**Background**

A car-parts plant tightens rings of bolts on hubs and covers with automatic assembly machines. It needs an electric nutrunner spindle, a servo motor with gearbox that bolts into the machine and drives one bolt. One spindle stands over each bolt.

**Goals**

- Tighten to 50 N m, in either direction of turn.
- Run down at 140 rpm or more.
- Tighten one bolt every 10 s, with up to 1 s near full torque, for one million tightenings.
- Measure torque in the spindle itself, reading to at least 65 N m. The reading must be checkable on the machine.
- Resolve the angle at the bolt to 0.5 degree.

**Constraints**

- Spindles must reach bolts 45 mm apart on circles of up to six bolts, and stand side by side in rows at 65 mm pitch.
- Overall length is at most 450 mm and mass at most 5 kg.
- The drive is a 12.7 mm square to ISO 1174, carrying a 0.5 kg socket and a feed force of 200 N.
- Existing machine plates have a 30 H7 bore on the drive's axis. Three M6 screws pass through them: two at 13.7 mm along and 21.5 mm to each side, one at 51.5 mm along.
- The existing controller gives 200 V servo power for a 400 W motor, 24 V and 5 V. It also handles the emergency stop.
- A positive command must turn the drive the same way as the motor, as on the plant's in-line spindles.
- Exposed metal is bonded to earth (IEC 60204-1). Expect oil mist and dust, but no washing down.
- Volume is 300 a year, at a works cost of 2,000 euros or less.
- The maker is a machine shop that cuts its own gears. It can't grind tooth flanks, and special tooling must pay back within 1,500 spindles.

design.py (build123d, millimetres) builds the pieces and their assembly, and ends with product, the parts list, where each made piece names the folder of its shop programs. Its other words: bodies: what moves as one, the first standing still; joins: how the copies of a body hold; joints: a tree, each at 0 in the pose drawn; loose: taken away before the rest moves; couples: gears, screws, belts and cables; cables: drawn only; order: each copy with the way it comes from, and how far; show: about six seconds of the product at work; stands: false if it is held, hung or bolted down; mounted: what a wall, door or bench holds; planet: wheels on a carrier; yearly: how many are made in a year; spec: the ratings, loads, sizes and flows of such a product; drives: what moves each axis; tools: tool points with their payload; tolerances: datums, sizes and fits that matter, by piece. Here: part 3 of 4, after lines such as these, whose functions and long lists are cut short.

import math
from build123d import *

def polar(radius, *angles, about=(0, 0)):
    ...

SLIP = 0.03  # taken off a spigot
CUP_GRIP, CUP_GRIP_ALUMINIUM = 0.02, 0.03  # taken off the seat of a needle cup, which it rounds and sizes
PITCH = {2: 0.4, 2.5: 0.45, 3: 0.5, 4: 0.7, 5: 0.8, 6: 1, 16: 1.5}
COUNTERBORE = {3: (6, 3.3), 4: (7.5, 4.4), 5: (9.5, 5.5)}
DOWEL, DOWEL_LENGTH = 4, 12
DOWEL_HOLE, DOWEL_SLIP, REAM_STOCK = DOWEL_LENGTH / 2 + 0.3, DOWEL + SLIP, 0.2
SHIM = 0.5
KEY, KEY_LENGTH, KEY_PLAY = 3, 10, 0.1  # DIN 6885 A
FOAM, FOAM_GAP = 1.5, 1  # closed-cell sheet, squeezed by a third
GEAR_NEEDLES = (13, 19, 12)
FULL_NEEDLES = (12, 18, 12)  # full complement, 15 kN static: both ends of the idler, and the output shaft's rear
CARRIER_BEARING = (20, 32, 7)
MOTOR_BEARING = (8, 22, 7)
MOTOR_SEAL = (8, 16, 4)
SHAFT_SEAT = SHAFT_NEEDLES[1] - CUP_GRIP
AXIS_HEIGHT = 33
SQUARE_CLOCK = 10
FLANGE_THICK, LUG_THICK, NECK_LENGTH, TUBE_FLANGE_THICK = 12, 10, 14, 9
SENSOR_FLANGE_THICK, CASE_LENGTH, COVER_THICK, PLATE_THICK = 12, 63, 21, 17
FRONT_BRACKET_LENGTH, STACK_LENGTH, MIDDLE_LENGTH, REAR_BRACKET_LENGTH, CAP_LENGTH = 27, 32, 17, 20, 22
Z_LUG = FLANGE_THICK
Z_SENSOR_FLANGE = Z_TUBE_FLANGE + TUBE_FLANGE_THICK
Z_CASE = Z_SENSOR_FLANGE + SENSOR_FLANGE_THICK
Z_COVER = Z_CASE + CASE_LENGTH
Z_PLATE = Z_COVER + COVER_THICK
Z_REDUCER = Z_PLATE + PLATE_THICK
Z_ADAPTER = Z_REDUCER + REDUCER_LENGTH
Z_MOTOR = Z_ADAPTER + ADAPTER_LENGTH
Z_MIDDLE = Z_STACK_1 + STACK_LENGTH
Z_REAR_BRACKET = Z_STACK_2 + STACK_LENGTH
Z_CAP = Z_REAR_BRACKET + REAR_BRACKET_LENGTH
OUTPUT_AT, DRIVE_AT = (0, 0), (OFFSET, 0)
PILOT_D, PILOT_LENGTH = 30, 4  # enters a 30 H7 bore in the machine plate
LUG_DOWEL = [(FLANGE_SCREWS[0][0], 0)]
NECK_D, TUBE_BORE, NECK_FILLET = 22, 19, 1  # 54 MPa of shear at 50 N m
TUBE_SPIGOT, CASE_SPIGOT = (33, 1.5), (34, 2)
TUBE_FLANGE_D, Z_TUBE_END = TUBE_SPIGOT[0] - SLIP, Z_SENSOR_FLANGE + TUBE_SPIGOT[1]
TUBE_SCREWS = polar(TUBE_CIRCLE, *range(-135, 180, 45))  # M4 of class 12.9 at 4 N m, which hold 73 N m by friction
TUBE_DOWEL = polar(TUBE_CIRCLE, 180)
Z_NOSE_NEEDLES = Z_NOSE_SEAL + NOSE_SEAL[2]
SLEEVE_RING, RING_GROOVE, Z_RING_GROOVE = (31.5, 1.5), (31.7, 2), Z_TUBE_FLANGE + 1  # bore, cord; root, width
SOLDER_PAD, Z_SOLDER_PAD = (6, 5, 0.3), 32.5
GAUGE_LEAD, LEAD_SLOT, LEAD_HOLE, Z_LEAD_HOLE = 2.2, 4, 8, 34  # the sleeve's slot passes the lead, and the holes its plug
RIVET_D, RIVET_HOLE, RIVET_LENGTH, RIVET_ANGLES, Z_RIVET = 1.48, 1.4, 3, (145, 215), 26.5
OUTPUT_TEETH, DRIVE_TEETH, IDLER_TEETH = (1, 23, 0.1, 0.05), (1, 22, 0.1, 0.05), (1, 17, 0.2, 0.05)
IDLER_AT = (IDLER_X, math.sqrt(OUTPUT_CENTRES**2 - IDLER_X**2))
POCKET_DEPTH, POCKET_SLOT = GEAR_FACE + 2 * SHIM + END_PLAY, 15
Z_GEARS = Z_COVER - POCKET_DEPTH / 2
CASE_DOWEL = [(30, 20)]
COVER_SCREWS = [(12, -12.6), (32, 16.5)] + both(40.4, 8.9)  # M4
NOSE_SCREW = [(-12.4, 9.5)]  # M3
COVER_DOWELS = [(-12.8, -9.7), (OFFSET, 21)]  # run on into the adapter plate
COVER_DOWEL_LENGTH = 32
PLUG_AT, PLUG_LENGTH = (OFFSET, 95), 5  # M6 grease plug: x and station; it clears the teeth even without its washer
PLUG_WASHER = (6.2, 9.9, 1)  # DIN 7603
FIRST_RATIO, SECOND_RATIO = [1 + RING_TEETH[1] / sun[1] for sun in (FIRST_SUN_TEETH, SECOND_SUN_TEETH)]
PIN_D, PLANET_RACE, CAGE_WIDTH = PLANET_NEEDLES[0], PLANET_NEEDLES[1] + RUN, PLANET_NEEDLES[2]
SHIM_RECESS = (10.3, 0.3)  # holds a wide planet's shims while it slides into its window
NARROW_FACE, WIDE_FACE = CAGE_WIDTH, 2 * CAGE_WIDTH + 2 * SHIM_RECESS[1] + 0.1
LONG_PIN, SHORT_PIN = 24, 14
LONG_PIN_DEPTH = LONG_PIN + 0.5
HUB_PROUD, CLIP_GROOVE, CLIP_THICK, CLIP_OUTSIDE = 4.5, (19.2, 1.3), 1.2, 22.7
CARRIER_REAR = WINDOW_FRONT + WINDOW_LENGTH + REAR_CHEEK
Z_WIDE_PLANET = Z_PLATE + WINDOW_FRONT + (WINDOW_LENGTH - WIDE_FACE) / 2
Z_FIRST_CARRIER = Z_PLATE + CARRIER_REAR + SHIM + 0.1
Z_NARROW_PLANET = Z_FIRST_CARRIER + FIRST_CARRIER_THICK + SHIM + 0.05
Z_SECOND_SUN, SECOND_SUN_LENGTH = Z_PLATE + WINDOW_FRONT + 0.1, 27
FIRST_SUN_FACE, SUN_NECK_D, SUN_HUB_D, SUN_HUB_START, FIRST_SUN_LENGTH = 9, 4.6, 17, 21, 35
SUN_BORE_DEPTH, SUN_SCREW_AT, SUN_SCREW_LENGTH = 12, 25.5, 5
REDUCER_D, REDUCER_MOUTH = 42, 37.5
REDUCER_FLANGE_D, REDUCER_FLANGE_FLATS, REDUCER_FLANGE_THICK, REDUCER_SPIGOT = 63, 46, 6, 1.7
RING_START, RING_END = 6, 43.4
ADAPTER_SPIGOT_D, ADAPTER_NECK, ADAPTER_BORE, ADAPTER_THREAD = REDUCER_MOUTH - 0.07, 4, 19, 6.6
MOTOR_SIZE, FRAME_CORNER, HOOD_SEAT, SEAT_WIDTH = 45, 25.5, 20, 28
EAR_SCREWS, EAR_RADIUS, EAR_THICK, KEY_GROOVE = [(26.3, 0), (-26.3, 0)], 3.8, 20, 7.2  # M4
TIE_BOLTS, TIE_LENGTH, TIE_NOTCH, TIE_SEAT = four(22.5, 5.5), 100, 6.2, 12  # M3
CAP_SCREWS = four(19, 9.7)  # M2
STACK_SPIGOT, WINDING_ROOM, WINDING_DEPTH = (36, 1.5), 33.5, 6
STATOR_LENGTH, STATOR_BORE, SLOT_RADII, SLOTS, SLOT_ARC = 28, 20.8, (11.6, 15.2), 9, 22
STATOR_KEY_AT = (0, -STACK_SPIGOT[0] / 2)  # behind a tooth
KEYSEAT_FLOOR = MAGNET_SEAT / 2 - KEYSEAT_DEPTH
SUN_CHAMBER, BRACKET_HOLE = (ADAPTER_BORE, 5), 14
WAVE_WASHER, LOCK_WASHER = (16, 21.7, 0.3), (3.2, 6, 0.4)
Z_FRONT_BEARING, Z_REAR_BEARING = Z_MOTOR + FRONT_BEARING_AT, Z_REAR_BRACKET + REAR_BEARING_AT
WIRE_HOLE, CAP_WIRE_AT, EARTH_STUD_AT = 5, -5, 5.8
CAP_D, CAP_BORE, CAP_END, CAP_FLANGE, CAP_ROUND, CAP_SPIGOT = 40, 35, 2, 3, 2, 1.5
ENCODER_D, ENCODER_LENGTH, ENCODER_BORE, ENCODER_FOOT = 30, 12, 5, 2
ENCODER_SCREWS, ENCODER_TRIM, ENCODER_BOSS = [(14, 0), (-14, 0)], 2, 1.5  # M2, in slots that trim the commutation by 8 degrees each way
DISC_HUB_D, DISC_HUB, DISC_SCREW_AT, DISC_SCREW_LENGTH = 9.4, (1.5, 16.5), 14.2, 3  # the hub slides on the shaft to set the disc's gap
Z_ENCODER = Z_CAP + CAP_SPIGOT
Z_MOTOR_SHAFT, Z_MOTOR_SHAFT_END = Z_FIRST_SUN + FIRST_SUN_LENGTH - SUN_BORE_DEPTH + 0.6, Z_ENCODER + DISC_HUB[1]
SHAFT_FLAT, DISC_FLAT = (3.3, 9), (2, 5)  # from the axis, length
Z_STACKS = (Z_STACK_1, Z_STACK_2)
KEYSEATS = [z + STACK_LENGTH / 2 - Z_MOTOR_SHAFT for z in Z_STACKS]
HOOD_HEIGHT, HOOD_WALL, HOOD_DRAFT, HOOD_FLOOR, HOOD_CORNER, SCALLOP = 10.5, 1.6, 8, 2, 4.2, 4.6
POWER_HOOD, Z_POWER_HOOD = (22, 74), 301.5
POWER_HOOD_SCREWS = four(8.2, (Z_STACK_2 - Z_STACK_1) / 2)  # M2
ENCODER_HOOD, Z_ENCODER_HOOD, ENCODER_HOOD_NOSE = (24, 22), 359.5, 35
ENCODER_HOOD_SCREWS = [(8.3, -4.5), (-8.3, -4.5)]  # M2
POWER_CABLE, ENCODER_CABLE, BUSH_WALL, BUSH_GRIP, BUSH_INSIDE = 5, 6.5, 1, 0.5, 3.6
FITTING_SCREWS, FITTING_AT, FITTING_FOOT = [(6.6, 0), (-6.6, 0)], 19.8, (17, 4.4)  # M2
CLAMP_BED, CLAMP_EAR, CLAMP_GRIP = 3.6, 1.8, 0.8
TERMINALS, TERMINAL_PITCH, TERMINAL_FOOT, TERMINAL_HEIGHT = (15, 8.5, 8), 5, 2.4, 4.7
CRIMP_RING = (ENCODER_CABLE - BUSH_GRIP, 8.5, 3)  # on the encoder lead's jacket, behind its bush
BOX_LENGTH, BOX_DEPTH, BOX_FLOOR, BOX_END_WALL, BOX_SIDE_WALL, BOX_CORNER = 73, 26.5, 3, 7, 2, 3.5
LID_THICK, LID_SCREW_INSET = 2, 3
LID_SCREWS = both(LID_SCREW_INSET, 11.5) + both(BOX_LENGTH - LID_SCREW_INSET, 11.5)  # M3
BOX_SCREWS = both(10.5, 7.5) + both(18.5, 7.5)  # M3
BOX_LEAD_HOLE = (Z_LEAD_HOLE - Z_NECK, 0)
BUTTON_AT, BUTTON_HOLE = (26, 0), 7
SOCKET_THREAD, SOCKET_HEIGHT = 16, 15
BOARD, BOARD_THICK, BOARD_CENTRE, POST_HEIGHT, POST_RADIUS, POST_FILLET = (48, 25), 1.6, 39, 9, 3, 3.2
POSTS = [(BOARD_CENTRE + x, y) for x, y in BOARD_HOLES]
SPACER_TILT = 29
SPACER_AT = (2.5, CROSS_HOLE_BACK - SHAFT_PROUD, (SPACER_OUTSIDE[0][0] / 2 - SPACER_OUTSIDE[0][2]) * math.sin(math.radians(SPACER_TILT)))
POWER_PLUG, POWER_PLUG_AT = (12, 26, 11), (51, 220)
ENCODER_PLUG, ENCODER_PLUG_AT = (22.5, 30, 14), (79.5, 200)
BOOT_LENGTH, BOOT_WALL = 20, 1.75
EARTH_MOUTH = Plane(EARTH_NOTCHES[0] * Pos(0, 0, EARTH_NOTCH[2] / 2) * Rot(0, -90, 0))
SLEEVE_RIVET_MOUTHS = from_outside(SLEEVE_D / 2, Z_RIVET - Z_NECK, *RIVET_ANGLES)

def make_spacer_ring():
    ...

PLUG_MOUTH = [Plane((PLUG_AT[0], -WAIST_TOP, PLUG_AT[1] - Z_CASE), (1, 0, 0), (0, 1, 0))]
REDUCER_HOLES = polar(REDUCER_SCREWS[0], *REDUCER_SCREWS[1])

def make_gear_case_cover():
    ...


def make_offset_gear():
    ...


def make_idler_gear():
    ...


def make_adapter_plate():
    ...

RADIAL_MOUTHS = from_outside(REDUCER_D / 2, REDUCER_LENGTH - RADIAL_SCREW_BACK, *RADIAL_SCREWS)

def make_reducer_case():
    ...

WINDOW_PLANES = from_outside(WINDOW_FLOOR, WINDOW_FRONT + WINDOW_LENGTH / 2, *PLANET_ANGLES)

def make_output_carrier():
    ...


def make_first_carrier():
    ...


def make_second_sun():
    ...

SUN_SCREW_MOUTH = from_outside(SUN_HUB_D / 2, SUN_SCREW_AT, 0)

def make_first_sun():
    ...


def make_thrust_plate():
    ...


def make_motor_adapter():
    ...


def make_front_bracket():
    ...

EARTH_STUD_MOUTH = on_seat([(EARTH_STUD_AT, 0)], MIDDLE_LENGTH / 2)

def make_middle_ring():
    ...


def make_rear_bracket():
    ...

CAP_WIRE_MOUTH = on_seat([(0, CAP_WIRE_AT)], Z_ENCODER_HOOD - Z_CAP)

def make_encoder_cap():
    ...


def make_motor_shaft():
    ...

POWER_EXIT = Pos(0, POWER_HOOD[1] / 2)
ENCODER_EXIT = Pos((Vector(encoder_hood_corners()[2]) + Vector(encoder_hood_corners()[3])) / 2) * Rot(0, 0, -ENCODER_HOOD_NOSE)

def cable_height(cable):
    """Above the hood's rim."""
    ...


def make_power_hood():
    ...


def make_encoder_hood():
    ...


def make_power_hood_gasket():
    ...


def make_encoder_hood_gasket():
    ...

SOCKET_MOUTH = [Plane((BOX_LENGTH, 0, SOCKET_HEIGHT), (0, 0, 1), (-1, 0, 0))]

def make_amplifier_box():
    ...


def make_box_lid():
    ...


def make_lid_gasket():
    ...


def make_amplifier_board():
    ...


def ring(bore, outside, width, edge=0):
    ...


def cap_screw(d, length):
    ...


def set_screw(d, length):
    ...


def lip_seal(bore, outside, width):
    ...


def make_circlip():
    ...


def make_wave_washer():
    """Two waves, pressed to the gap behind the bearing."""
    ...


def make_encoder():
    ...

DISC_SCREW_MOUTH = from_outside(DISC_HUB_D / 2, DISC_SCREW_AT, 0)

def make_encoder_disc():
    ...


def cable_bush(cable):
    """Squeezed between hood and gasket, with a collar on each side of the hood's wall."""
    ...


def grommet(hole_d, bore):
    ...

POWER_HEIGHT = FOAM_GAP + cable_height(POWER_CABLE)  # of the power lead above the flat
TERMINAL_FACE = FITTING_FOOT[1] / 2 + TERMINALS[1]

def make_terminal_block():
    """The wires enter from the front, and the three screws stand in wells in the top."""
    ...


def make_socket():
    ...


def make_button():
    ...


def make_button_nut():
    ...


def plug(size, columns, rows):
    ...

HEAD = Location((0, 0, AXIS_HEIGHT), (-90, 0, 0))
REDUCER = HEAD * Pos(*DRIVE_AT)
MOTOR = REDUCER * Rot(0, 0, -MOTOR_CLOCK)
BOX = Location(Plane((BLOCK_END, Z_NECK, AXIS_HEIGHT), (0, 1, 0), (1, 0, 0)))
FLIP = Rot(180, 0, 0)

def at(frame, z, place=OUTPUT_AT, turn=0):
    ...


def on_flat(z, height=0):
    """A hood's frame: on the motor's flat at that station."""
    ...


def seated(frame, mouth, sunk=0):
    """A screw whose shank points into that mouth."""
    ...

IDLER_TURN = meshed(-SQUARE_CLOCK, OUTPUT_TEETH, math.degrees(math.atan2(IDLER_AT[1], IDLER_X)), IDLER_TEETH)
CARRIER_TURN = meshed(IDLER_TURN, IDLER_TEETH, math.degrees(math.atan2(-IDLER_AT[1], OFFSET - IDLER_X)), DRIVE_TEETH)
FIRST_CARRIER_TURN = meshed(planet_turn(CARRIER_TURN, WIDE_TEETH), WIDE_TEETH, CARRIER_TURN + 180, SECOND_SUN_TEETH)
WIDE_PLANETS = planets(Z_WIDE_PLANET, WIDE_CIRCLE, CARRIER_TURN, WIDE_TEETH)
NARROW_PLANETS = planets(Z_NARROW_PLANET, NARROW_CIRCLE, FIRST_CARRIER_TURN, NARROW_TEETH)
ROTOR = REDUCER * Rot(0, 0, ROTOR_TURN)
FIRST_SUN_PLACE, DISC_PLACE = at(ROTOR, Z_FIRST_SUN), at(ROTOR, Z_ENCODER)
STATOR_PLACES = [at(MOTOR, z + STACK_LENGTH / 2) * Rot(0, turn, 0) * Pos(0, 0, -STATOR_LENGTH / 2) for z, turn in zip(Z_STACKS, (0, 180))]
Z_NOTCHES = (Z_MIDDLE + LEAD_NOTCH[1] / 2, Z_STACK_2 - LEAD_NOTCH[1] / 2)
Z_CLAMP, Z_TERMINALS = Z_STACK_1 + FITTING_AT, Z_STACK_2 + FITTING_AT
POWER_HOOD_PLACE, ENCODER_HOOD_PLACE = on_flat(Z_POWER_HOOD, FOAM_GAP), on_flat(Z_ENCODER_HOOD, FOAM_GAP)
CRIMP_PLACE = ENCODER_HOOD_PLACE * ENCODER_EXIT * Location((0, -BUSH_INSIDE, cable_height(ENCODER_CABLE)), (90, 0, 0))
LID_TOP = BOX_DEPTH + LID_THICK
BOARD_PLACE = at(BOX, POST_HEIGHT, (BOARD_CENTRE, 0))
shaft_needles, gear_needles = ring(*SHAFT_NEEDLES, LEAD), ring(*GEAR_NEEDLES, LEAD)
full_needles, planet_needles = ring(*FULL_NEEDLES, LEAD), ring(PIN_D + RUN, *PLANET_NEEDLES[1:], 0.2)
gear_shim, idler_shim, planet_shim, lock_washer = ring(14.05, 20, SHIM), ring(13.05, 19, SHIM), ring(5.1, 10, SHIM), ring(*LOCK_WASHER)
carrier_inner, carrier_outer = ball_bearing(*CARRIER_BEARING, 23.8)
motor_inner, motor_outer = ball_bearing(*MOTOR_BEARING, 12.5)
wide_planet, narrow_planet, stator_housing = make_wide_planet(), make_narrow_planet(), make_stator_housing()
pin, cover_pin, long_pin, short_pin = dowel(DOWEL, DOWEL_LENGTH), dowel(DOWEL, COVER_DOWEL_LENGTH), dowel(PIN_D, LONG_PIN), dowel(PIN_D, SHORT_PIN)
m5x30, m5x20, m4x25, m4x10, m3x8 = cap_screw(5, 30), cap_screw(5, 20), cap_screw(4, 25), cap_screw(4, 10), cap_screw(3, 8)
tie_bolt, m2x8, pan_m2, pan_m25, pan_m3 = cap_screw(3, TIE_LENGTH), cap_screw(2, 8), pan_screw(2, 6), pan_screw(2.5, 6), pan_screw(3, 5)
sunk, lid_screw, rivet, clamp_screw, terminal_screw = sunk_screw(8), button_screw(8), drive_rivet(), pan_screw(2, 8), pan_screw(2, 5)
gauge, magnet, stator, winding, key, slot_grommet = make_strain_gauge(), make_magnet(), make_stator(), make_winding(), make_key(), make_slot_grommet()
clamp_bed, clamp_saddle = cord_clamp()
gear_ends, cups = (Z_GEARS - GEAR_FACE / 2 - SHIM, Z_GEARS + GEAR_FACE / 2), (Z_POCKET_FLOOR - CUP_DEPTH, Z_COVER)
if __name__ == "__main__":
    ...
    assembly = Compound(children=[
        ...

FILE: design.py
        seated(at(HEAD, Z_CASE), PLUG_MOUTH[0], -PLUG_WASHER[2]) * cap_screw(6, PLUG_LENGTH),  # Grease plug-1
        *[at(REDUCER, z) * gear_needles for z in cups],  # Gear needle bearing
        *[at(HEAD, z, IDLER_AT) * full_needles for z in cups],  # Full needle bearing
        at(HEAD, Z_COVER) * full_needles,  # Full needle bearing-3
        *[at(REDUCER, z) * gear_shim for z in gear_ends],  # Gear shim
        *[at(HEAD, z, IDLER_AT) * idler_shim for z in gear_ends],  # Idler shim
        at(REDUCER, Z_GEARS, turn=CARRIER_TURN) * make_offset_gear(),  # Offset gear-1
        at(HEAD, Z_GEARS, IDLER_AT, IDLER_TURN) * make_idler_gear(),  # Idler gear-1
        at(HEAD, Z_COVER) * make_gear_case_cover(),  # Gear case cover-1
        *[at(HEAD, Z_COVER - DOWEL_LENGTH / 2, p) * cover_pin for p in COVER_DOWELS],  # Cover dowel
        *[at(HEAD, Z_PLATE - COUNTERBORE[4][1], p) * m4x25 for p in COVER_SCREWS],  # Cover screw
        at(HEAD, Z_PLATE - COUNTERBORE[3][1], NOSE_SCREW[0]) * cap_screw(3, 25),  # Cover nose screw-1
        at(HEAD, Z_PLATE) * make_adapter_plate(),  # Adapter plate-1
        *[at(REDUCER, Z_PLATE + k * CARRIER_BEARING[2]) * carrier_outer for k in (0, 1)],  # Carrier bearing outer ring
        *[at(REDUCER, Z_PLATE + k * CARRIER_BEARING[2]) * carrier_inner for k in (0, 1)],  # Carrier bearing inner ring
        at(REDUCER, Z_PLATE - CLIP_THICK) * make_circlip(),  # Circlip-1
        at(REDUCER, Z_PLATE, turn=CARRIER_TURN) * make_output_carrier(),  # Output carrier-1
        *[p * wide_planet for p in WIDE_PLANETS],  # Wide planet
        *[p * narrow_planet for p in NARROW_PLANETS],  # Narrow planet
        *[p * Pos(0, 0, z) * planet_needles for p in WIDE_PLANETS for z in (WIDE_FACE / 2 - CAGE_WIDTH, WIDE_FACE / 2)],  # Planet needle cage
        *[p * planet_needles for p in NARROW_PLANETS],  # Planet needle cage
        *[p * Pos(0, 0, z) * planet_shim for p in WIDE_PLANETS for z in (SHIM_RECESS[1] - SHIM, WIDE_FACE - SHIM_RECESS[1])],  # Planet shim
        *[p * Pos(0, 0, -SHIM - 0.05) * planet_shim for p in NARROW_PLANETS],  # Planet shim
        *[p * Pos(0, 0, Z_PLATE + CARRIER_REAR - LONG_PIN_DEPTH - Z_WIDE_PLANET) * long_pin for p in WIDE_PLANETS],  # Long planet pin
        *[p * Pos(0, 0, Z_FIRST_CARRIER - Z_NARROW_PLANET) * short_pin for p in NARROW_PLANETS],  # Short planet pin
        at(REDUCER, Z_SECOND_SUN, turn=FIRST_CARRIER_TURN) * make_second_sun(),  # Second sun-1
        at(REDUCER, Z_FIRST_CARRIER - SHIM) * ring(11.05, 17, SHIM),  # Carrier shim-1
        at(REDUCER, Z_FIRST_CARRIER, turn=FIRST_CARRIER_TURN) * make_first_carrier(),  # First carrier-1
        at(REDUCER, Z_REDUCER) * make_reducer_case(),  # Reducer case-1
        *[at(REDUCER, Z_REDUCER + REDUCER_FLANGE_THICK, p) * m5x30 for p in REDUCER_HOLES],  # Flange screw
        at(REDUCER, Z_REDUCER + RING_END) * make_thrust_plate(),  # Thrust plate-1
        FIRST_SUN_PLACE * make_first_sun(),  # First sun-1
        seated(FIRST_SUN_PLACE, SUN_SCREW_MOUTH[0], SUN_HUB_D / 2 - SHAFT_FLAT[0] - SUN_SCREW_LENGTH) * set_screw(4, SUN_SCREW_LENGTH),  # Set screw, thread lock-1
        at(MOTOR, Z_ADAPTER) * make_motor_adapter(),  # Motor adapter-1
        *[seated(at(REDUCER, Z_REDUCER), m) * sunk for m in RADIAL_MOUTHS],  # Adapter screw, thread lock
        *[at(MOTOR, Z_ADAPTER + ADAPTER_NECK, p) * FLIP * m4x25 for p in EAR_SCREWS],  # Motor screw
        at(MOTOR, Z_MOTOR) * make_front_bracket(),  # Front bracket-1
        seated(at(MOTOR, Z_MOTOR), EARTH_MOUTH) * pan_m3,  # Frame earth screw-1
        at(MOTOR, Z_MOTOR + SUN_CHAMBER[1] + MOTOR_SEAL[2]) * FLIP * lip_seal(*MOTOR_SEAL),  # Motor seal-1
        *[at(MOTOR, z) * stator_housing for z in Z_STACKS],  # Stator housing
        *[p * stator for p in STATOR_PLACES],  # Stator
        *[p * winding for p in STATOR_PLACES],  # Stator winding
        *[at(MOTOR, z + STACK_LENGTH / 2, STATOR_KEY_AT, -90) * Pos(-KEY / 2, 0) * key for z in Z_STACKS],  # Key
        at(MOTOR, Z_MIDDLE) * make_middle_ring(),  # Middle ring-1
        *[on_flat(z) * slot_grommet for z in Z_NOTCHES],  # Slot grommet
        seated(at(MOTOR, Z_MIDDLE), EARTH_STUD_MOUTH[0], -SHIM - LOCK_WASHER[2]) * pan_m3,  # Earth screw-1
        seated(at(MOTOR, Z_MIDDLE), EARTH_STUD_MOUTH[0], -LOCK_WASHER[2]) * ring(3.2, 6, SHIM),  # Earth lug-1
        seated(at(MOTOR, Z_MIDDLE), EARTH_STUD_MOUTH[0]) * lock_washer,  # Lock washer-1
        at(MOTOR, Z_REAR_BRACKET) * make_rear_bracket(),  # Rear bracket-1
        *[at(MOTOR, Z_REAR_BRACKET + TIE_SEAT, p) * lock_washer for p in TIE_BOLTS],  # Lock washer
        *[at(MOTOR, Z_REAR_BRACKET + TIE_SEAT + LOCK_WASHER[2], p) * tie_bolt for p in TIE_BOLTS],  # Tie bolt
        at(ROTOR, Z_MOTOR_SHAFT) * make_motor_shaft(),  # Motor shaft-1
        *[at(ROTOR, Z_MOTOR_SHAFT + z, (KEYSEAT_FLOOR, 0)) * key for z in KEYSEATS],  # Key
        *[at(ROTOR, z) * magnet for z in Z_STACKS],  # Rotor magnet
        *[at(MOTOR, z) * motor_outer for z in (Z_FRONT_BEARING, Z_REAR_BEARING)],  # Motor bearing outer ring
        *[at(MOTOR, z) * motor_inner for z in (Z_FRONT_BEARING, Z_REAR_BEARING)],  # Motor bearing inner ring
        at(MOTOR, Z_REAR_BEARING + MOTOR_BEARING[2]) * make_wave_washer(),  # Wave washer-1
        at(MOTOR, Z_ENCODER) * make_encoder(),  # Encoder-1
        DISC_PLACE * make_encoder_disc(),  # Encoder disc-1
        seated(DISC_PLACE, DISC_SCREW_MOUTH[0], DISC_HUB_D / 2 - DISC_FLAT[0] - DISC_SCREW_LENGTH) * set_screw(3, DISC_SCREW_LENGTH),  # Disc screw, thread lock-1
        *[at(MOTOR, Z_ENCODER + ENCODER_FOOT, p) * pan_m2 for p in ENCODER_SCREWS],  # Small screw
        at(MOTOR, Z_CAP) * make_encoder_cap(),  # Encoder cap-1
        *[at(MOTOR, Z_CAP + CAP_FLANGE, p) * m2x8 for p in CAP_SCREWS],  # Cap screw
        seated(at(MOTOR, Z_CAP), CAP_WIRE_MOUTH[0]) * grommet(WIRE_HOLE, 3.8),  # Wire grommet-1
        on_flat(Z_TERMINALS) * make_terminal_block(),  # Terminal block-1
        *[at(on_flat(Z_TERMINALS), TERMINAL_FOOT, p) * terminal_screw for p in FITTING_SCREWS],  # Terminal block screw
        on_flat(Z_CLAMP) * clamp_bed,  # Cord clamp bed-1
        on_flat(Z_CLAMP) * clamp_saddle,  # Cord clamp saddle-1
        *[at(on_flat(Z_CLAMP), CLAMP_BED + CLAMP_EAR, p) * clamp_screw for p in FITTING_SCREWS],  # Cord clamp screw
        CRIMP_PLACE * ring(*CRIMP_RING),  # Strain relief ring-1
        on_flat(Z_POWER_HOOD) * make_power_hood_gasket(),  # Power hood gasket-1
        on_flat(Z_ENCODER_HOOD) * make_encoder_hood_gasket(),  # Encoder hood gasket-1
        POWER_HOOD_PLACE * make_power_hood(),  # Power hood-1
        ENCODER_HOOD_PLACE * make_encoder_hood(),  # Encoder hood-1
        *[at(POWER_HOOD_PLACE, HOOD_FLOOR, p) * pan_m2 for p in POWER_HOOD_SCREWS],  # Small screw
        *[at(ENCODER_HOOD_PLACE, HOOD_FLOOR, p) * pan_m2 for p in ENCODER_HOOD_SCREWS],  # Small screw
        POWER_HOOD_PLACE * POWER_EXIT * cable_bush(POWER_CABLE),  # Power cable grommet-1
        ENCODER_HOOD_PLACE * ENCODER_EXIT * cable_bush(ENCODER_CABLE),  # Encoder cable grommet-1
        BOX * make_amplifier_box(),  # Amplifier box-1
        *[at(BOX, BOX_FLOOR, p) * m3x8 for p in BOX_SCREWS],  # Box screw
        at(BOX, BOX_FLOOR, BOX_LEAD_HOLE) * grommet(LEAD_HOLE, GAUGE_LEAD - 0.2),  # Split grommet-1
        BOARD_PLACE * make_amplifier_board(),  # Amplifier board-1
        *[at(BOX, POST_HEIGHT + BOARD_THICK, p) * pan_m25 for p in POSTS],  # Board screw
        seated(BOX, SOCKET_MOUTH[0]) * make_socket(),  # Torque socket-1
        at(BOX, BOX_DEPTH - FOAM_GAP) * make_lid_gasket(),  # Lid gasket-1
        at(BOX, LID_TOP - LID_THICK) * make_box_lid(),  # Box lid-1
        *[at(BOX, LID_TOP, p) * lid_screw for p in LID_SCREWS],  # Lid screw

        at(BOX, LID_TOP, BUTTON_AT) * make_button(),  # Calibration button-1
        at(BOX, LID_TOP - LID_THICK - 2, BUTTON_AT) * make_button_nut(),  # Button nut-1
        Location(SPACER_AT, (0, SPACER_TILT, 0)) * make_spacer_ring(),  # Spacer ring-1
        Location((*POWER_PLUG_AT, 0), 180) * plug(POWER_PLUG, 2, 2),  # Power plug-1
        Location((*ENCODER_PLUG_AT, 0), 180) * plug(ENCODER_PLUG, 5, 3),  # Encoder plug-1
    ])


# ================================================================ product
FORWARD, REARWARD, OUTWARD, UPWARD = [0, -1, 0], [0, 1, 0], [1, 0, 0], [0, 0, 1]


def copies(name, *numbers):
    return [f"{name}-{n}" for n in numbers or (1,)]


def point(frame, x=0, y=0, z=0):
    return list((frame * Pos(x, y, z)).position)


def outward(frame, mouth=Plane.XY.reverse()):
    return list(-Plane(frame * Location(mouth)).z_dir)


def put(names, way, travel):
    return {"put": [names] if isinstance(names, str) else names, "from": way, "travel": travel}


def made(name, material, finish):
    return {name: {"folder": name.lower().replace(" ", "_"), "material": material, "finish": finish}}


def thread(mouth, d, depth, male=False, pitch=None):
    return {"male": male, "d": d, "pitch": pitch or PITCH[d], "from": list(mouth.origin), "to": list(mouth.origin + mouth.z_dir * depth)}


def lead(d, finish, points, first=None, last=None, body="frame"):
    """A cable through these points; it heads from each point's neighbour to the other."""
    points = [Vector(*p) for p in points]
    ways = [(b - here).normalized() + (here - a).normalized() for a, here, b in zip(points, points[1:], points[2:])]
    ways = [Vector(*first) if first else points[1] - points[0], *ways, Vector(*last) if last else points[-1] - points[-2]]
    return {"d": d, "finish": finish, "through": [[body, list(p), list(w.normalized())] for p, w in zip(points, ways)]}


def wire(d, colour, corners):
    """An inner wire along these corners, each rounded to a little over three diameters."""
    corners = [Vector(*p) for p in corners]
    ways = [(b - a).normalized() for a, b in zip(corners, corners[1:])]
    through = [(corners[0], ways[0])]
    for corner, before, after in zip(corners[1:], ways, ways[1:]):
        reach = 3.2 * d * math.tan(math.radians(before.get_angle(after)) / 2)
        through += [(corner - before * reach, before), (corner + after * reach, after)]
    return {"d": d, "finish": f"{colour} plastic", "through": [["frame", list(p), list(w)] for p, w in [*through, (corners[-1], ways[-1])]]}


def over_flat(x, height, z):
    return point(MOTOR, x, HOOD_SEAT + height, z)


def boot(size, place):
    """Both ends of the sleeve on a lead, behind its plug."""
    return [(place[0], place[1] + size[1] / 2 + y, size[2] / 2) for y in (BOOT_LENGTH, 0)]


def about_axis(points):
    return [(x, y, AXIS_HEIGHT + z) for x, y, z in points]


def hinge(name, on, frame, z, place=OUTPUT_AT):
    """A positive turn drives a right-hand bolt in."""
    return {"name": name, "type": "hinge", "on": on, "moves": name, "at": point(frame, *place, z), "axis": FORWARD}


# the two leads, coiled round the motor as shipped
POWER_COIL = about_axis([(33, 235, -26), (24, 212, -28), (6, 199, -24), (-10, 201, -11), (-16, 218, 3), (-14, 243, 14), (-5, 275, 24), (14, 297, 29),
                         (40, 303, 27), (61, 293, 15), (71, 265, 0), (73, 232, -9), (66, 198, -15), (50, 178, -24), (24, 174, -30), (-8, 175, -25),
                         (-30, 190, -8), (-37, 215, 6), (-35, 255, 19), (-26, 295, 35), (-6, 325, 43), (24, 340, 41), (47, 343, 26), (62, 330, 9),
                         (64, 308, -4), (57, 283, -18)])
ENCODER_COIL = about_axis([(49, 336, -19), (58, 315, -20), (65, 285, -25), (67, 255, -29), (66, 222, -29), (54, 195, -29), (28, 186, -29), (0, 187, -27),
                           (-18, 198, -14), (-24, 216, 0), (-24, 237, 9), (-22, 262, 19), (-12, 297, 30), (10, 320, 34), (39, 327, 30), (62, 312, 16),
                           (75, 286, -2), (79, 262, -18)])
CABLE_TIE = about_axis([(x, SPACER_AT[1], z) for x, z in (*polar(10, SQUARE_CLOCK), *polar(-7, SQUARE_CLOCK), (-13, -7), (-14, -15), (-10.5, -21),
                                                           (-4, -22.5), (2.5, -18), (8, -10), (10.5, 0))])
POWER_BOOT, ENCODER_BOOT = boot(POWER_PLUG, POWER_PLUG_AT), boot(ENCODER_PLUG, ENCODER_PLUG_AT)
Z_POWER_SPLIT, Z_TERMINAL_FACE = Z_CLAMP + 7, Z_TERMINALS - TERMINAL_FACE + 0.3  # where the jacket ends in the hood; where the cores end
Z_EARTH, EARTH_LOOP = Z_MIDDLE + MIDDLE_LENGTH / 2, (7.8, 12)  # the earth core is the longest: height of its slack loop, and reach beyond its screw
ENCODER_WAY = list(Plane(ENCODER_HOOD_PLACE * ENCODER_EXIT).y_dir)
ENCODER_SPLIT = point(CRIMP_PLACE, z=CRIMP_RING[2] + 0.4)
PHASES = {"red": -1, "white": 0, "black": 1}  # places on the terminal block
SOCKET_PLUG, GAUGE_PLUG, BUTTON_PLUG = (14, -4.9), (-20.6, 0), (-5.5, 8.5)  # keyed headers of 5, 4 and 2 ways, so that no two leads can change places
PLUG_PITCH, PLUG_TOP, WIRE_LOOP = 1.25, BOARD_THICK + 2.5, 10
SERVICE_LOOP = (50, 22)  # the button's wires run out to here, so that the lid can be laid aside

# Rails: motor, 200 V three-phase from the controller's inverter, 1.6 A lasting and 4.8 A peak: power plug, 4 x 0.5 mm2 lead, cord clamp,
# terminal block, and from there both windings in parallel on their own 0.25 mm2 leads.
# Earth: the lead's fourth core, on its own screw and serrated washer in the middle ring. All joint faces from the encoder cap to the gear case are
# masked and meet bare, and the tie bolts bite into the rear bracket through serrated washers. The frame earth screw takes the machine's bonding strap.
# Encoder, 5 V 0.15 A from the controller: encoder plug, six pairs for A, B, Z, U, V and W, two for the supply, and the shield.
# Amplifier, 24 V 25 mA from the controller: torque socket, header J1, whose fifth way is empty; its 5 V feed the bridge through J2; the button closes J3.
# There is no brake. Fuses, overload protection and the emergency stop, which cuts the inverter's supply, are in the controller's cabinet.
CABLES = [
    lead(POWER_CABLE, "black rubber", [over_flat(0, POWER_HEIGHT, Z_POWER_SPLIT), over_flat(0, POWER_HEIGHT, Z_CLAMP - 4),
                                       point(POWER_HOOD_PLACE * POWER_EXIT, 0, 4, cable_height(POWER_CABLE)), *POWER_COIL, *POWER_BOOT], FORWARD, FORWARD),
    lead(ENCODER_CABLE, "black rubber", [ENCODER_SPLIT, *[point(ENCODER_HOOD_PLACE * ENCODER_EXIT, 0, y, cable_height(ENCODER_CABLE)) for y in (-2, 3)],
                                         *ENCODER_COIL, *ENCODER_BOOT], ENCODER_WAY, FORWARD),
    lead(POWER_CABLE + 2 * BOOT_WALL, "black rubber", POWER_BOOT),
    lead(ENCODER_CABLE + 2 * BOOT_WALL, "black rubber", ENCODER_BOOT),
    *[wire(1.3, colour, [over_flat(1.3 * k, POWER_HEIGHT - 0.5, Z_POWER_SPLIT), over_flat(k * TERMINAL_PITCH, TERMINAL_HEIGHT, Z_TERMINAL_FACE)])
      for colour, k in PHASES.items()],
    *[wire(1, colour, [point(MOTOR, 1.2 * hand * k, SLOT_RADII[1], z), over_flat(1.2 * hand * k, TERMINAL_HEIGHT + lift, z),
                       over_flat(hand * k * TERMINAL_PITCH, TERMINAL_HEIGHT + lift, Z_TERMINAL_FACE)])
      for z, lift, hand in zip(Z_NOTCHES, (1.2, -1.2), (1, -1)) for colour, k in PHASES.items()],
    wire(1.3, "green", [over_flat(0, POWER_HEIGHT + 1.2, Z_POWER_SPLIT), *[over_flat(-3.5, EARTH_LOOP[0], Z_EARTH + z) for z in (-8, EARTH_LOOP[1])],
                        over_flat(EARTH_STUD_AT + 0.5, EARTH_LOOP[0] - 1, Z_EARTH + EARTH_LOOP[1]), over_flat(EARTH_STUD_AT, 1, Z_EARTH + 3)]),
    # the encoder's cores are drawn as one
    wire(1.6, "grey", [ENCODER_SPLIT, point(ENCODER_HOOD_PLACE, 0, CAP_WIRE_AT, cable_height(ENCODER_CABLE)),
                       point(MOTOR, 0, ENCODER_D / 2, Z_ENCODER_HOOD - CAP_WIRE_AT)]),
    # each gauge is half of the bridge: supply, signal and return run to the solder terminal, and one lead from there to the board's plug
    *[lead(0.3, f"{colour} plastic", [point(HEAD, *p, Z_SOLDER_PAD + z) for p in polar(NECK_D / 2 + 0.5, *[side * a for a in (72, 52, 32, 12)])])
      for side in (-1, 1) for colour, z in (("red", 1), ("white", 0), ("black", -1))],
    lead(GAUGE_LEAD, "grey plastic", [point(HEAD, NECK_D / 2 + SOLDER_PAD[2], 0, Z_LEAD_HOLE), point(BOX, *BOX_LEAD_HOLE, POST_HEIGHT)]),
    *[wire(0.6, colour, [point(BOX, BOX_LEAD_HOLE[0], 0.4 * pin, POST_HEIGHT), point(BOX, BOX_LEAD_HOLE[0], pin * PLUG_PITCH, POST_HEIGHT + WIRE_LOOP),
                         *[point(BOARD_PLACE, GAUGE_PLUG[0], pin * PLUG_PITCH, z) for z in (WIRE_LOOP, PLUG_TOP)]])
      for colour, pin in (("red", 1.5), ("white", 0.5), ("green", -0.5), ("black", -1.5))],
    *[wire(0.8, "yellow", [*[point(BOX, BUTTON_AT[0] + side * 1.5, y, LID_TOP - 12) for y in (0.75, 4.8 - side / 2)],
                           *[point(BOX, SERVICE_LOOP[0], y, SERVICE_LOOP[1] - side / 2) for y in (3, 10.5)],
                           *[point(BOARD_PLACE, BUTTON_PLUG[0] + side * PLUG_PITCH / 2, BUTTON_PLUG[1], z) for z in (WIRE_LOOP, PLUG_TOP)]])
      for side in (-1, 1)],
    *[wire(0.8, colour, [*[point(BOX, BOX_LENGTH - BOX_END_WALL - x, y, SOCKET_HEIGHT + z) for x in (2, 4)],
                         *[point(BOARD_PLACE, SOCKET_PLUG[0], SOCKET_PLUG[1] + k * PLUG_PITCH, h) for h in (WIRE_LOOP, PLUG_TOP)]])
      for colour, k, (y, z) in zip(("red", "black", "white", "green"), (1, 0, -1, -2), polar(3.5, 45, 315, 135, 225))],
    # the tie through the cross hole that keeps the spacer ring with the spindle, and its head
    lead(1.6, "#d9dcc6 nylon cord", CABLE_TIE, body="spacer"),
    lead(5, "#d9dcc6 nylon cord", [Vector(CABLE_TIE[0]) + (1, 0, z) for z in (-2.5, 2.5)], body="spacer"),
]

GEAR_STEEL, TOUGH_STEEL, ALUMINIUM = "case-hardening steel 16MnCr5", "alloy steel 42CrMo4", "aluminium 6061-T6"
BLACK_STEEL, BLACK_ALUMINIUM, GREY_ALUMINIUM = "blackened steel", "#2b2b2a paint", "#8d8d89 paint"
MOTOR_KIT = "frameless servo motor 36 x 28, 8 poles, 200 V, 0.32 N m, potted, with keyways"
ENCODER = "incremental encoder 2000 lines with commutation, 5 V"
CORD_CLAMP = "two-screw cord clamp for 5 mm cable"
BUTTON = "momentary push button M7, 24 V 0.1 A, with nut"


def black(size):
    return {"bought": size, "finish": BLACK_STEEL}


def bought(name, finish="steel", material="steel", **more):
    return {"bought": name, "finish": finish, "material": material, **more}


PIECES = {
    **made("Mounting flange", "steel C45", "#8a7a4e zinc steel"),
    **made("Torque tube", TOUGH_STEEL, BLACK_STEEL),
    **made("Nose ring", "stainless steel 303", "stainless steel"),
    **made("Sensor sleeve", "mild steel S235", BLACK_STEEL),
    **made("Name plate", "aluminium 5052-H32", "#c9c6ae aluminium"),
    **made("Amplifier block", ALUMINIUM, BLACK_ALUMINIUM),
    **made("Transducer flange", "steel C45", BLACK_STEEL),
    **made("Output shaft", GEAR_STEEL, "#6b6b68 steel"),
    **made("Gear case", "steel C45", BLACK_STEEL),
    **made("Offset gear", GEAR_STEEL, "steel"),
    **made("Idler gear", GEAR_STEEL, "steel"),
    **made("Gear case cover", "aluminium 7075-T6", BLACK_ALUMINIUM),
    **made("Adapter plate", ALUMINIUM, "aluminium"),
    **made("Output carrier", TOUGH_STEEL, "steel"),
    **made("Wide planet", GEAR_STEEL, "steel"),
    **made("Narrow planet", GEAR_STEEL, "steel"),
    **made("Second sun", GEAR_STEEL, "steel"),
    **made("First carrier", TOUGH_STEEL, "steel"),
    **made("Reducer case", TOUGH_STEEL, BLACK_STEEL),
    **made("Thrust plate", "phosphor bronze", "bronze"),
    **made("First sun", GEAR_STEEL, "steel"),
    **made("Motor adapter", ALUMINIUM, BLACK_ALUMINIUM),
    **made("Front bracket", ALUMINIUM, GREY_ALUMINIUM),
    **made("Middle ring", ALUMINIUM, GREY_ALUMINIUM),
    **made("Rear bracket", ALUMINIUM, GREY_ALUMINIUM),
    **made("Motor shaft", TOUGH_STEEL, "steel"),
    **made("Encoder cap", ALUMINIUM, GREY_ALUMINIUM),
    **made("Power hood", "PBT-GF30 V0", "black plastic"),
    **made("Encoder hood", "PBT-GF30 V0", "black plastic"),
    **made("Amplifier box", ALUMINIUM, BLACK_ALUMINIUM),
    **made("Amplifier board", "FR4", "green plastic"),
    **made("Lid gasket", "foam", "black rubber"),  # closed-cell, self-adhesive
    **made("Box lid", "aluminium 5052-H32", BLACK_ALUMINIUM),
    **made("Spacer ring", "steel C45", "#5c5c5a steel"),
    **made("Stator housing", ALUMINIUM, "#262626 paint"),
    **made("Gap seal", "foam", "black rubber"),
    **made("Power hood gasket", "foam", "black rubber"),
    **made("Encoder hood gasket", "foam", "black rubber"),
    "Sleeve O-ring": {"bought": f"ORING {SLEEVE_RING[0]}x{SLEEVE_RING[1]}", "material": "rubber NBR"},
    "Nose seal": bought("lip seal G 17x23x3", "black rubber", "rubber NBR"),
    "Motor seal": bought("lip seal 8x16x4", "black rubber", "rubber NBR"),
    "Shaft needle bearing": bought("needle bearing HK1712", grams=12),
    "Gear needle bearing": bought("needle bearing HK1312", grams=10),
    "Full needle bearing": bought("full-complement needle bearing HN1212", grams=11),
    "Planet needle cage": bought("needle bearing cage K5x8x8", grams=1),
    "Thrust bearing": bought("thrust ball bearing BA 6, 6x14x5", grams=4),
    "Carrier bearing outer ring": {"bought": "BEARING 6804"},
    "Carrier bearing inner ring": {"bought": "BEARING 6804"},
    "Motor bearing outer ring": {"bought": "BEARING 608"},
    "Motor bearing inner ring": {"bought": "BEARING 608"},
    "Gear shim": bought("shim washer DIN 988 14x20x0.5"),
    "Idler shim": bought("shim washer DIN 988 13x19x0.5"),
    "Carrier shim": bought("shim washer DIN 988 11x17x0.5"),
    "Planet shim": bought("shim washer DIN 988 5x10x0.5"),
    "Circlip": bought("snap ring WR20 for shafts, without lugs", BLACK_STEEL, "spring steel", flexible=True),
    "Wave washer": bought("wave spring washer 16x21.7x0.3, free height 2.8", material="spring steel", flexible=True, grams=0.5),
    "Strain gauge": bought("foil strain gauge, two 350 ohm shear grids", "#d9822b plastic", "polyimide", grams=0.1),
    "Solder terminal": bought("bondable solder terminal for strain gauges, 4 tabs", "#d9822b plastic", "polyimide", grams=0.1),
    "Stator": bought(MOTOR_KIT, grams=110),
    "Stator winding": bought(MOTOR_KIT, "copper", "copper", grams=45),
    "Rotor magnet": bought(MOTOR_KIT, "#3a3a3c steel", "NdFeB", grams=48),
    "Key": bought(f"parallel key DIN 6885 A {KEY}x{KEY}x{KEY_LENGTH}"),
    "Encoder": bought(ENCODER, "black plastic", "PC", grams=12),
    "Encoder disc": bought(ENCODER, "aluminium", "aluminium", grams=3, threads=[thread(DISC_SCREW_MOUTH[0], 3, (DISC_HUB_D - ENCODER_BORE) / 2)]),
    "Terminal block": bought("terminal block, 3 poles, 5 mm pitch, 250 V 10 A, with screw flange", "#e6e2cf plastic", "PA6", grams=3),
    "Cord clamp bed": bought(CORD_CLAMP, "black plastic", "PA6-GF30"),
    "Cord clamp saddle": bought(CORD_CLAMP, "black plastic", "PA6-GF30"),
    "Strain relief ring": bought("crimped cord clamp ring for 6.5 mm cable", "brass", "brass"),
    "Earth lug": bought("ring terminal M3", "brass", "brass"),
    "Lock washer": bought("serrated lock washer DIN 6798 A3.2"),
    "Sealing washer": bought("sealing washer DIN 7603 A6x10x1", "copper", "copper"),
    "Power cable grommet": bought("cable grommet 5 mm", "black rubber", "rubber NBR"),
    "Encoder cable grommet": bought("cable grommet 6.5 mm", "black rubber", "rubber NBR"),
    "Wire grommet": bought("wire grommet for a 5 mm hole", "black rubber", "rubber NBR"),
    "Split grommet": bought("split cable grommet for an 8 mm hole", "black rubber", "rubber NBR"),
    "Slot grommet": bought("split wire grommet for a 6 x 3 slot", "black rubber", "rubber NBR"),
    "Torque socket": bought("circular panel socket M16, 4 pins, keyed", "#b9a97e brass", "brass", grams=16,
                            threads=[thread(Plane.XY.reverse(), SOCKET_THREAD, BOX_END_WALL, male=True)]),
    "Calibration button": bought(BUTTON, "#c8202c plastic", "PC", grams=2, threads=[thread(Plane.XY.reverse(), BUTTON_HOLE, 6, True, 0.75)]),
    "Button nut": bought("thin nut M7x0.75", threads=[thread(Plane.XY, BUTTON_HOLE, 2, pitch=0.75)]),
    "Power plug": bought("keyed power plug, 4 poles, 250 V 9 A", "#77777a plastic", "PA6", grams=5),
    "Encoder plug": bought("keyed signal plug, 15 poles", "#e6e2cf plastic", "PA6", grams=12),
    "Drive rivet": bought(f"round-head grooved drive rivet ISO 8746 {RIVET_HOLE}x{RIVET_LENGTH}"),
    "Dowel": {"bought": f"ISO2338 {DOWEL}x{DOWEL_LENGTH}"},
    "Cover dowel": {"bought": f"ISO2338 {DOWEL}x{COVER_DOWEL_LENGTH}"},
    "Long planet pin": bought(f"hardened bearing pin DIN 6325 {PIN_D}x{LONG_PIN}"),
    "Short planet pin": bought(f"hardened bearing pin DIN 6325 {PIN_D}x{SHORT_PIN}"),
    "Flange screw": black("ISO4762 M5x30"),
    "Case screw": black("ISO4762 M5x20"),
    "Cover screw": black("ISO4762 M4x25"),
    "Cover nose screw": black("ISO4762 M3x25"),
    "Motor screw": black("ISO4762 M4x25"),
    "Tube screw, thread lock": black("ISO4762 M4x10"),
    "Box screw": black("ISO4762 M3x8"),
    "Grease plug": black(f"ISO4762 M6x{PLUG_LENGTH}"),
    "Tie bolt": bought(f"motor through-bolt M3x{TIE_LENGTH}, socket head", threads=[thread(Plane.XY.reverse(), 3, TIE_LENGTH, male=True)]),
    "Cap screw": {"bought": "ISO4762 M2x8"},
    "Lid screw": black("ISO7380 M3x8"),
    "Potting screw": {"bought": "ISO10642 M3x8"},
    "Adapter screw, thread lock": black("ISO10642 M3x8"),
    "Set screw, thread lock": black(f"ISO4026 M4x{SUN_SCREW_LENGTH}"),
    "Small screw": {"bought": "ISO7045 M2x6"},
    "Terminal block screw": {"bought": "ISO7045 M2x5"},
    "Cord clamp screw": {"bought": "ISO7045 M2x8"},
    "Disc screw, thread lock": black(f"ISO4026 M3x{DISC_SCREW_LENGTH}"),
    "Board screw": {"bought": "ISO7045 M2.5x6"},
    "Earth screw": {"bought": "ISO7045 M3x5"},
    "Frame earth screw": {"bought": "ISO7045 M3x5", "finish": "brass"},
}


POSITION = 0.025  # of seats, spigots and pin holes


def bored(d, z, places=(OUTPUT_AT,), size="H7"):
    return [{"at": [*place, z], "d": d, "size": size, "position": POSITION} for place in places]


def spigot(d, z, size="js6"):
    return [{"at": [0, (d - SLIP) / 2, z], "size": size, "position": POSITION}]


def cup_seats(z, grip, full):
    return bored(GEAR_NEEDLES[1] - grip, z, [DRIVE_AT], "JS6") + bored(FULL_NEEDLES[1] - grip, z, full, "JS6")


# The gears' seats are bored to position in one set-up with the pin holes that line them up; a seat on the other face is clocked true to them.
TOLERANCES = {name: {"general": "ISO 2768-mK", "datums": [list(datum)], "features": features} for name, datum, features in (
    ("Mounting flange", (40, 0, FLANGE_THICK), bored(PILOT_D, 6) + bored(DOWEL_SLIP, FLANGE_THICK - 3, LUG_DOWEL)),
    ("Torque tube", (TUBE_BORE / 2 + 1, 0, Z_TUBE_END), bored(DOWEL, Z_TUBE_END - 3, TUBE_DOWEL) + bored(DOWEL, Z_LUG + 3, LUG_DOWEL)
     + bored(SHAFT_SEAT, Z_NOSE_NEEDLES + 6, size="JS6") + spigot(PILOT_D, 6) + spigot(TUBE_SPIGOT[0], Z_SENSOR_FLANGE)),
    ("Transducer flange", (40, 0, SENSOR_FLANGE_THICK), bored(DOWEL_SLIP, SENSOR_FLANGE_THICK - 3, CASE_DOWEL) + bored(DOWEL_SLIP, 5, TUBE_DOWEL)
     + bored(TUBE_SPIGOT[0], 1) + bored(CASE_SPIGOT[0], SENSOR_FLANGE_THICK - 1)),
    ("Gear case", (53, 0, 0), bored(DOWEL, 3, CASE_DOWEL) + bored(DOWEL, CASE_LENGTH - 3, COVER_DOWELS) + bored(SHAFT_SEAT, 4, size="JS6")
     + spigot(CASE_SPIGOT[0], -1, "js7") + cup_seats(CASE_LENGTH - POCKET_DEPTH - 6, CUP_GRIP, [IDLER_AT])),
    ("Gear case cover", (40, 0, 0), bored(DOWEL_SLIP, 3, COVER_DOWELS) + cup_seats(6, CUP_GRIP_ALUMINIUM, [OUTPUT_AT, IDLER_AT])),
    ("Adapter plate", (50, 0, 0), bored(DOWEL_SLIP, 3, COVER_DOWELS) + bored(CARRIER_BEARING[1], 7, [DRIVE_AT], "JS6")
     + bored(REDUCER_D, PLATE_THICK - 1, [DRIVE_AT])),
    ("Reducer case", (25, 0, 0), spigot(REDUCER_D, -1)),
    ("Stator housing", (0, 19, 0), bored(STACK_SPIGOT[0], STACK_LENGTH / 2)))}

THREE = (1, 2, 3)
HOOD_SIDE = outward(POWER_HOOD_PLACE)


def planet_steps(n):
    side = outward(at(REDUCER, 0, turn=CARRIER_TURN), WINDOW_PLANES[n - 1])
    filling = [put(copies(name, 2 * n - k), way, 10) for name in ("Planet needle cage", "Planet shim") for k, way in ((1, FORWARD), (0, REARWARD))]
    return [{"group": f"wide planet {n}", "steps": [{"put": copies("Wide planet", n)}, *filling]},
            put(f"@wide planet {n}", side, 20), put(copies("Long planet pin", n), REARWARD, 30)]


def shimmed(group, gear, shim):
    """Grease holds the front shim on its journal while the gear goes in."""
    return [{"group": group, "steps": [{"put": [gear]}, put(shim, FORWARD, 14)]}, put(f"@{group}", REARWARD, 54)]


def stator_steps(n, way, travel):
    return [{"group": f"stator {n}", "steps": [{"put": copies("Stator housing", n)}, put([f"Stator-{n}", f"Stator winding-{n}"], way, 37), put(f"Key-{n}", way, 26)]},
            put(f"@stator {n}", REARWARD, travel)]


# Cups and dowels go into the case first, so that no pressing loads the torque tube.
# The gauges are wired to their lead and coated before the sleeve goes on. The encoder's disc is gapped, and its body turned to the windings' back EMF.
# Grease, the joints' liquid sealant and the potting of the gauges' room go in on the way and are not drawn
ORDER = [
    {"put": ["Gear case-1"]},
    put(["Gear needle bearing-1", "Full needle bearing-1"], REARWARD, 54),
    put("Shaft needle bearing-2", FORWARD, 20),
    put(copies("Cover dowel", 1, 2), REARWARD, 10),
    put("Dowel-3", FORWARD, 10),
    {"group": "transducer", "steps": [
        {"put": ["Torque tube-1"]},
        put("Shaft needle bearing-1", FORWARD, 20), put("Nose seal-1", FORWARD, 10), put("Nose ring-1", FORWARD, 6),
        put("Dowel-2", REARWARD, 10), put("Dowel-1", FORWARD, 25),
        put("Strain gauge-1", UPWARD, 15), put("Strain gauge-2", [0, 0, -1], 15), put("Solder terminal-1", OUTWARD, 15),
        put("Sleeve O-ring-1", REARWARD, 12), put("Sensor sleeve-1", REARWARD, 32), put("Name plate-1", [-1, 0, 0], 15),
        *[put(copies("Drive rivet", n), outward(HEAD, m), 5) for n, m in enumerate(SLEEVE_RIVET_MOUTHS, 1)],
        put("Transducer flange-1", REARWARD, 10), put(copies("Tube screw, thread lock", *range(1, len(TUBE_SCREWS) + 1)), REARWARD, 22)]},
    put("@transducer", FORWARD, 20),
    put(copies("Case screw", 1, 2), FORWARD, 21), put(copies("Case screw", 3, 4), REARWARD, 22),
    {"group": "block", "steps": [{"put": ["Amplifier block-1"]}, put("Gap seal-1", REARWARD, 5)]},
    put("@block", OUTWARD, 50), put("Potting screw-1", UPWARD, 12),
    put("Mounting flange-1", FORWARD, 20), put(copies("Flange screw", 1, 2), FORWARD, 38),
    *shimmed("idler", "Idler gear-1", "Idler shim-1"), *shimmed("drive gear", "Offset gear-1", "Gear shim-1"),
    put("Output shaft-1", REARWARD, 150), put("Gear shim-2", REARWARD, 34), put("Idler shim-2", REARWARD, 14),
    {"group": "cover", "steps": [{"put": ["Gear case cover-1"]}, put("Thrust bearing-1", FORWARD, 20),
                                 put(["Gear needle bearing-2", *copies("Full needle bearing", 2, 3)], FORWARD, 17)]},
    put("@cover", REARWARD, 32), put([*copies("Cover screw", 1, 2, 3, 4), "Cover nose screw-1"], REARWARD, 32),
    put("Sealing washer-1", UPWARD, 12), put("Grease plug-1", UPWARD, 12),
    {"group": "output stage", "steps": [
        {"put": ["Adapter plate-1"]},
        put(["Carrier bearing outer ring-2", "Carrier bearing inner ring-2"], FORWARD, 16),
        put(["Carrier bearing outer ring-1", "Carrier bearing inner ring-1"], FORWARD, 10),
        {"group": "output carrier", "steps": [{"put": ["Output carrier-1"]}, *[step for n in THREE for step in planet_steps(n)]]},
        put("@output carrier", REARWARD, 24), put("Circlip-1", FORWARD, 8)]},
    put("@output stage", REARWARD, 16),
    put("Reducer case-1", REARWARD, 34), put(copies("Flange screw", 3, 4, 5, 6), REARWARD, 32),
    put("Second sun-1", REARWARD, 50), put("Carrier shim-1", REARWARD, 28),
    {"group": "first stage", "steps": [
        {"put": ["First carrier-1"]}, put(copies("Short planet pin", *THREE), REARWARD, 8), put(copies("Planet shim", 7, 8, 9), REARWARD, 10),
        put(copies("Planet needle cage", 7, 8, 9), REARWARD, 10), put(copies("Narrow planet", *THREE), REARWARD, 10)]},
    put("@first stage", REARWARD, 28), put("Thrust plate-1", REARWARD, 12),
    {"group": "motor", "steps": [
        {"put": ["Front bracket-1"]},
        put(["Motor bearing outer ring-1", "Motor bearing inner ring-1"], REARWARD, 18),
        {"group": "rotor", "steps": [{"put": ["Motor shaft-1"]}, put(copies("Key", 3, 4), outward(ROTOR, DISC_SCREW_MOUTH[0]), 5),
                                     put("Rotor magnet-1", FORWARD, 70), put("Rotor magnet-2", REARWARD, 72)]},
        put("@rotor", REARWARD, 40), put("Motor seal-1", FORWARD, 24),
        *stator_steps(1, REARWARD, 125), put("Middle ring-1", REARWARD, 92), *stator_steps(2, FORWARD, 76),
        put(["Motor bearing outer ring-2", "Motor bearing inner ring-2"], REARWARD, 33), put("Wave washer-1", REARWARD, 26),
        put("Rear bracket-1", REARWARD, 42), put(copies("Lock washer", 2, 3, 4, 5), REARWARD, 12), put(copies("Tie bolt", 1, 2, 3, 4), REARWARD, 110),
        put(["Encoder-1", "Encoder disc-1"], REARWARD, 20), put(copies("Small screw", 1, 2), REARWARD, 18),
        put("Disc screw, thread lock-1", outward(ROTOR, DISC_SCREW_MOUTH[0]), 6),
        put("Encoder cap-1", REARWARD, 20), put(copies("Cap screw", 1, 2, 3, 4), REARWARD, 30),
        put(["Wire grommet-1", *copies("Slot grommet", 1, 2)], HOOD_SIDE, 6), put(["Power hood gasket-1", "Encoder hood gasket-1"], HOOD_SIDE, 5),
        put("Terminal block-1", HOOD_SIDE, 10), put(copies("Terminal block screw", 1, 2), HOOD_SIDE, 12),
        put("Lock washer-1", HOOD_SIDE, 5), put("Earth lug-1", HOOD_SIDE, 5), put("Earth screw-1", HOOD_SIDE, 8),
        put(["Power cable grommet-1", "Encoder cable grommet-1"], HOOD_SIDE, 10), put("Strain relief ring-1", HOOD_SIDE, 10),
        put("Cord clamp bed-1", HOOD_SIDE, 10), put("Cord clamp saddle-1", HOOD_SIDE, 10), put(copies("Cord clamp screw", 1, 2), HOOD_SIDE, 12),
        put(["Power hood-1", "Encoder hood-1"], HOOD_SIDE, 14),
        put(copies("Small screw", *range(3, 9)), HOOD_SIDE, 16), put("Frame earth screw-1", outward(MOTOR, EARTH_MOUTH), 10),
        put("First sun-1", FORWARD, 15), put("Set screw, thread lock-1", outward(FIRST_SUN_PLACE, SUN_SCREW_MOUTH[0]), 8),
        put("Motor adapter-1", FORWARD, 34), put(copies("Motor screw", 1, 2), FORWARD, 27)]},
    put("@motor", REARWARD, 22),
    *[put(copies("Adapter screw, thread lock", n), outward(REDUCER, m), 10) for n, m in enumerate(RADIAL_MOUTHS, 1)],
    put("Amplifier box-1", OUTWARD, 10), put(copies("Box screw", 1, 2, 3, 4), OUTWARD, 34), put("Split grommet-1", OUTWARD, 28),
    put("Torque socket-1", REARWARD, 12),
    put("Amplifier board-1", OUTWARD, 22), put(copies("Board screw", 1, 2), OUTWARD, 24), put("Lid gasket-1", OUTWARD, 5),
    {"group": "lid", "steps": [{"put": ["Box lid-1"]}, put("Calibration button-1", OUTWARD, 16), put("Button nut-1", [-1, 0, 0], 13)]},
    put("@lid", OUTWARD, 14), put(copies("Lid screw", 1, 2, 3, 4), OUTWARD, 12),
    put(["Power plug-1", "Encoder plug-1"], OUTWARD, 60), put("Spacer ring-1", FORWARD, 30),
]

RATIO, EFFICIENCY = FIRST_RATIO * SECOND_RATIO * OUTPUT_TEETH[1] / DRIVE_TEETH[1], 0.85
MOTOR_RATED, MOTOR_PEAK, MOTOR_RPM = 0.64, 1.9, 6000

product = {
    "name": "Offset servo nutrunner spindle",
    "yearly": 300,
    "pieces": PIECES,
    "bodies": {
        "frame": ["Gear case-1"],
        "spindle": ["Output shaft-1"],
        "spacer": ["Spacer ring-1"],
        "idler": ["Idler gear-1", *copies("Idler shim", 1, 2)],
        "output carrier": ["Offset gear-1", *copies("Gear shim", 1, 2), "Output carrier-1", "Circlip-1", *copies("Carrier bearing inner ring", 1, 2),
                           *copies("Long planet pin", *THREE), *copies("Planet needle cage", *range(1, 7))],
        "first carrier": ["First carrier-1", "Second sun-1", "Carrier shim-1", *copies("Short planet pin", *THREE), *copies("Planet shim", 7, 8, 9),
                          *copies("Planet needle cage", 7, 8, 9)],
        "rotor": ["Motor shaft-1", "First sun-1", "Set screw, thread lock-1", *copies("Rotor magnet", 1, 2), *copies("Motor bearing inner ring", 1, 2),
                  *copies("Key", 3, 4), "Encoder disc-1", "Disc screw, thread lock-1"],
        **{f"wide planet {n}": copies("Wide planet", n) + copies("Planet shim", 2 * n - 1, 2 * n) for n in THREE},
        **{f"narrow planet {n}": copies("Narrow planet", n) for n in THREE},
    },
    "joins": [
        *[[inner, outer, "press"] for outer, inners in {
            "Torque tube-1": ["Nose ring-1", "Nose seal-1", "Shaft needle bearing-1", *copies("Dowel", 1, 2)],
            "Sensor sleeve-1": copies("Drive rivet", 1, 2),
            "Gear case-1": ["Shaft needle bearing-2", "Gear needle bearing-1", "Full needle bearing-1", "Dowel-3", *copies("Cover dowel", 1, 2)],
            "Gear case cover-1": ["Gear needle bearing-2", *copies("Full needle bearing", 2, 3)],
            "Encoder cap-1": ["Wire grommet-1"],
            "Amplifier box-1": ["Split grommet-1"],
            "Adapter plate-1": copies("Carrier bearing outer ring", 1, 2),
            "Output carrier-1": [*copies("Carrier bearing inner ring", 1, 2), *copies("Long planet pin", *THREE)],
            "First carrier-1": copies("Short planet pin", *THREE),
            "Front bracket-1": ["Motor seal-1", "Motor bearing outer ring-1"],
            "Motor shaft-1": copies("Motor bearing inner ring", 1, 2)}.items() for inner in inners],
        *[[glued, base, "glue"] for base, names in {
            "Torque tube-1": [*copies("Strain gauge", 1, 2), "Solder terminal-1", "Sensor sleeve-1"],
            "Amplifier block-1": ["Gap seal-1"],
            "Motor shaft-1": copies("Rotor magnet", 1, 2),
            **{f"Stator housing-{n}": [f"Stator-{n}", f"Key-{n}"] for n in (1, 2)},
            "Middle ring-1": [*copies("Slot grommet", 1, 2), "Power hood gasket-1"],
            "Encoder cap-1": ["Encoder hood gasket-1"],
            "Amplifier box-1": ["Lid gasket-1"]}.items() for glued in names],
    ],
    "joints": [
        hinge("spindle", "frame", HEAD, Z_CASE),
        # the ring hangs on a cable tie, which is cut to take it off
        {"name": "spacer", "type": "slide", "on": "frame", "moves": "spacer", "at": SPACER_AT, "axis": FORWARD, "range": [0, 40], "loose": True},
        hinge("idler", "frame", HEAD, Z_GEARS, IDLER_AT),
        hinge("output carrier", "frame", REDUCER, Z_PLATE),
        hinge("first carrier", "frame", REDUCER, Z_FIRST_CARRIER),
        hinge("rotor", "frame", REDUCER, Z_MIDDLE),
        *[hinge(f"wide planet {n}", "output carrier", p, WIDE_FACE / 2) for n, p in zip(THREE, WIDE_PLANETS)],
        *[hinge(f"narrow planet {n}", "first carrier", p, NARROW_FACE / 2) for n, p in zip(THREE, NARROW_PLANETS)],
    ],
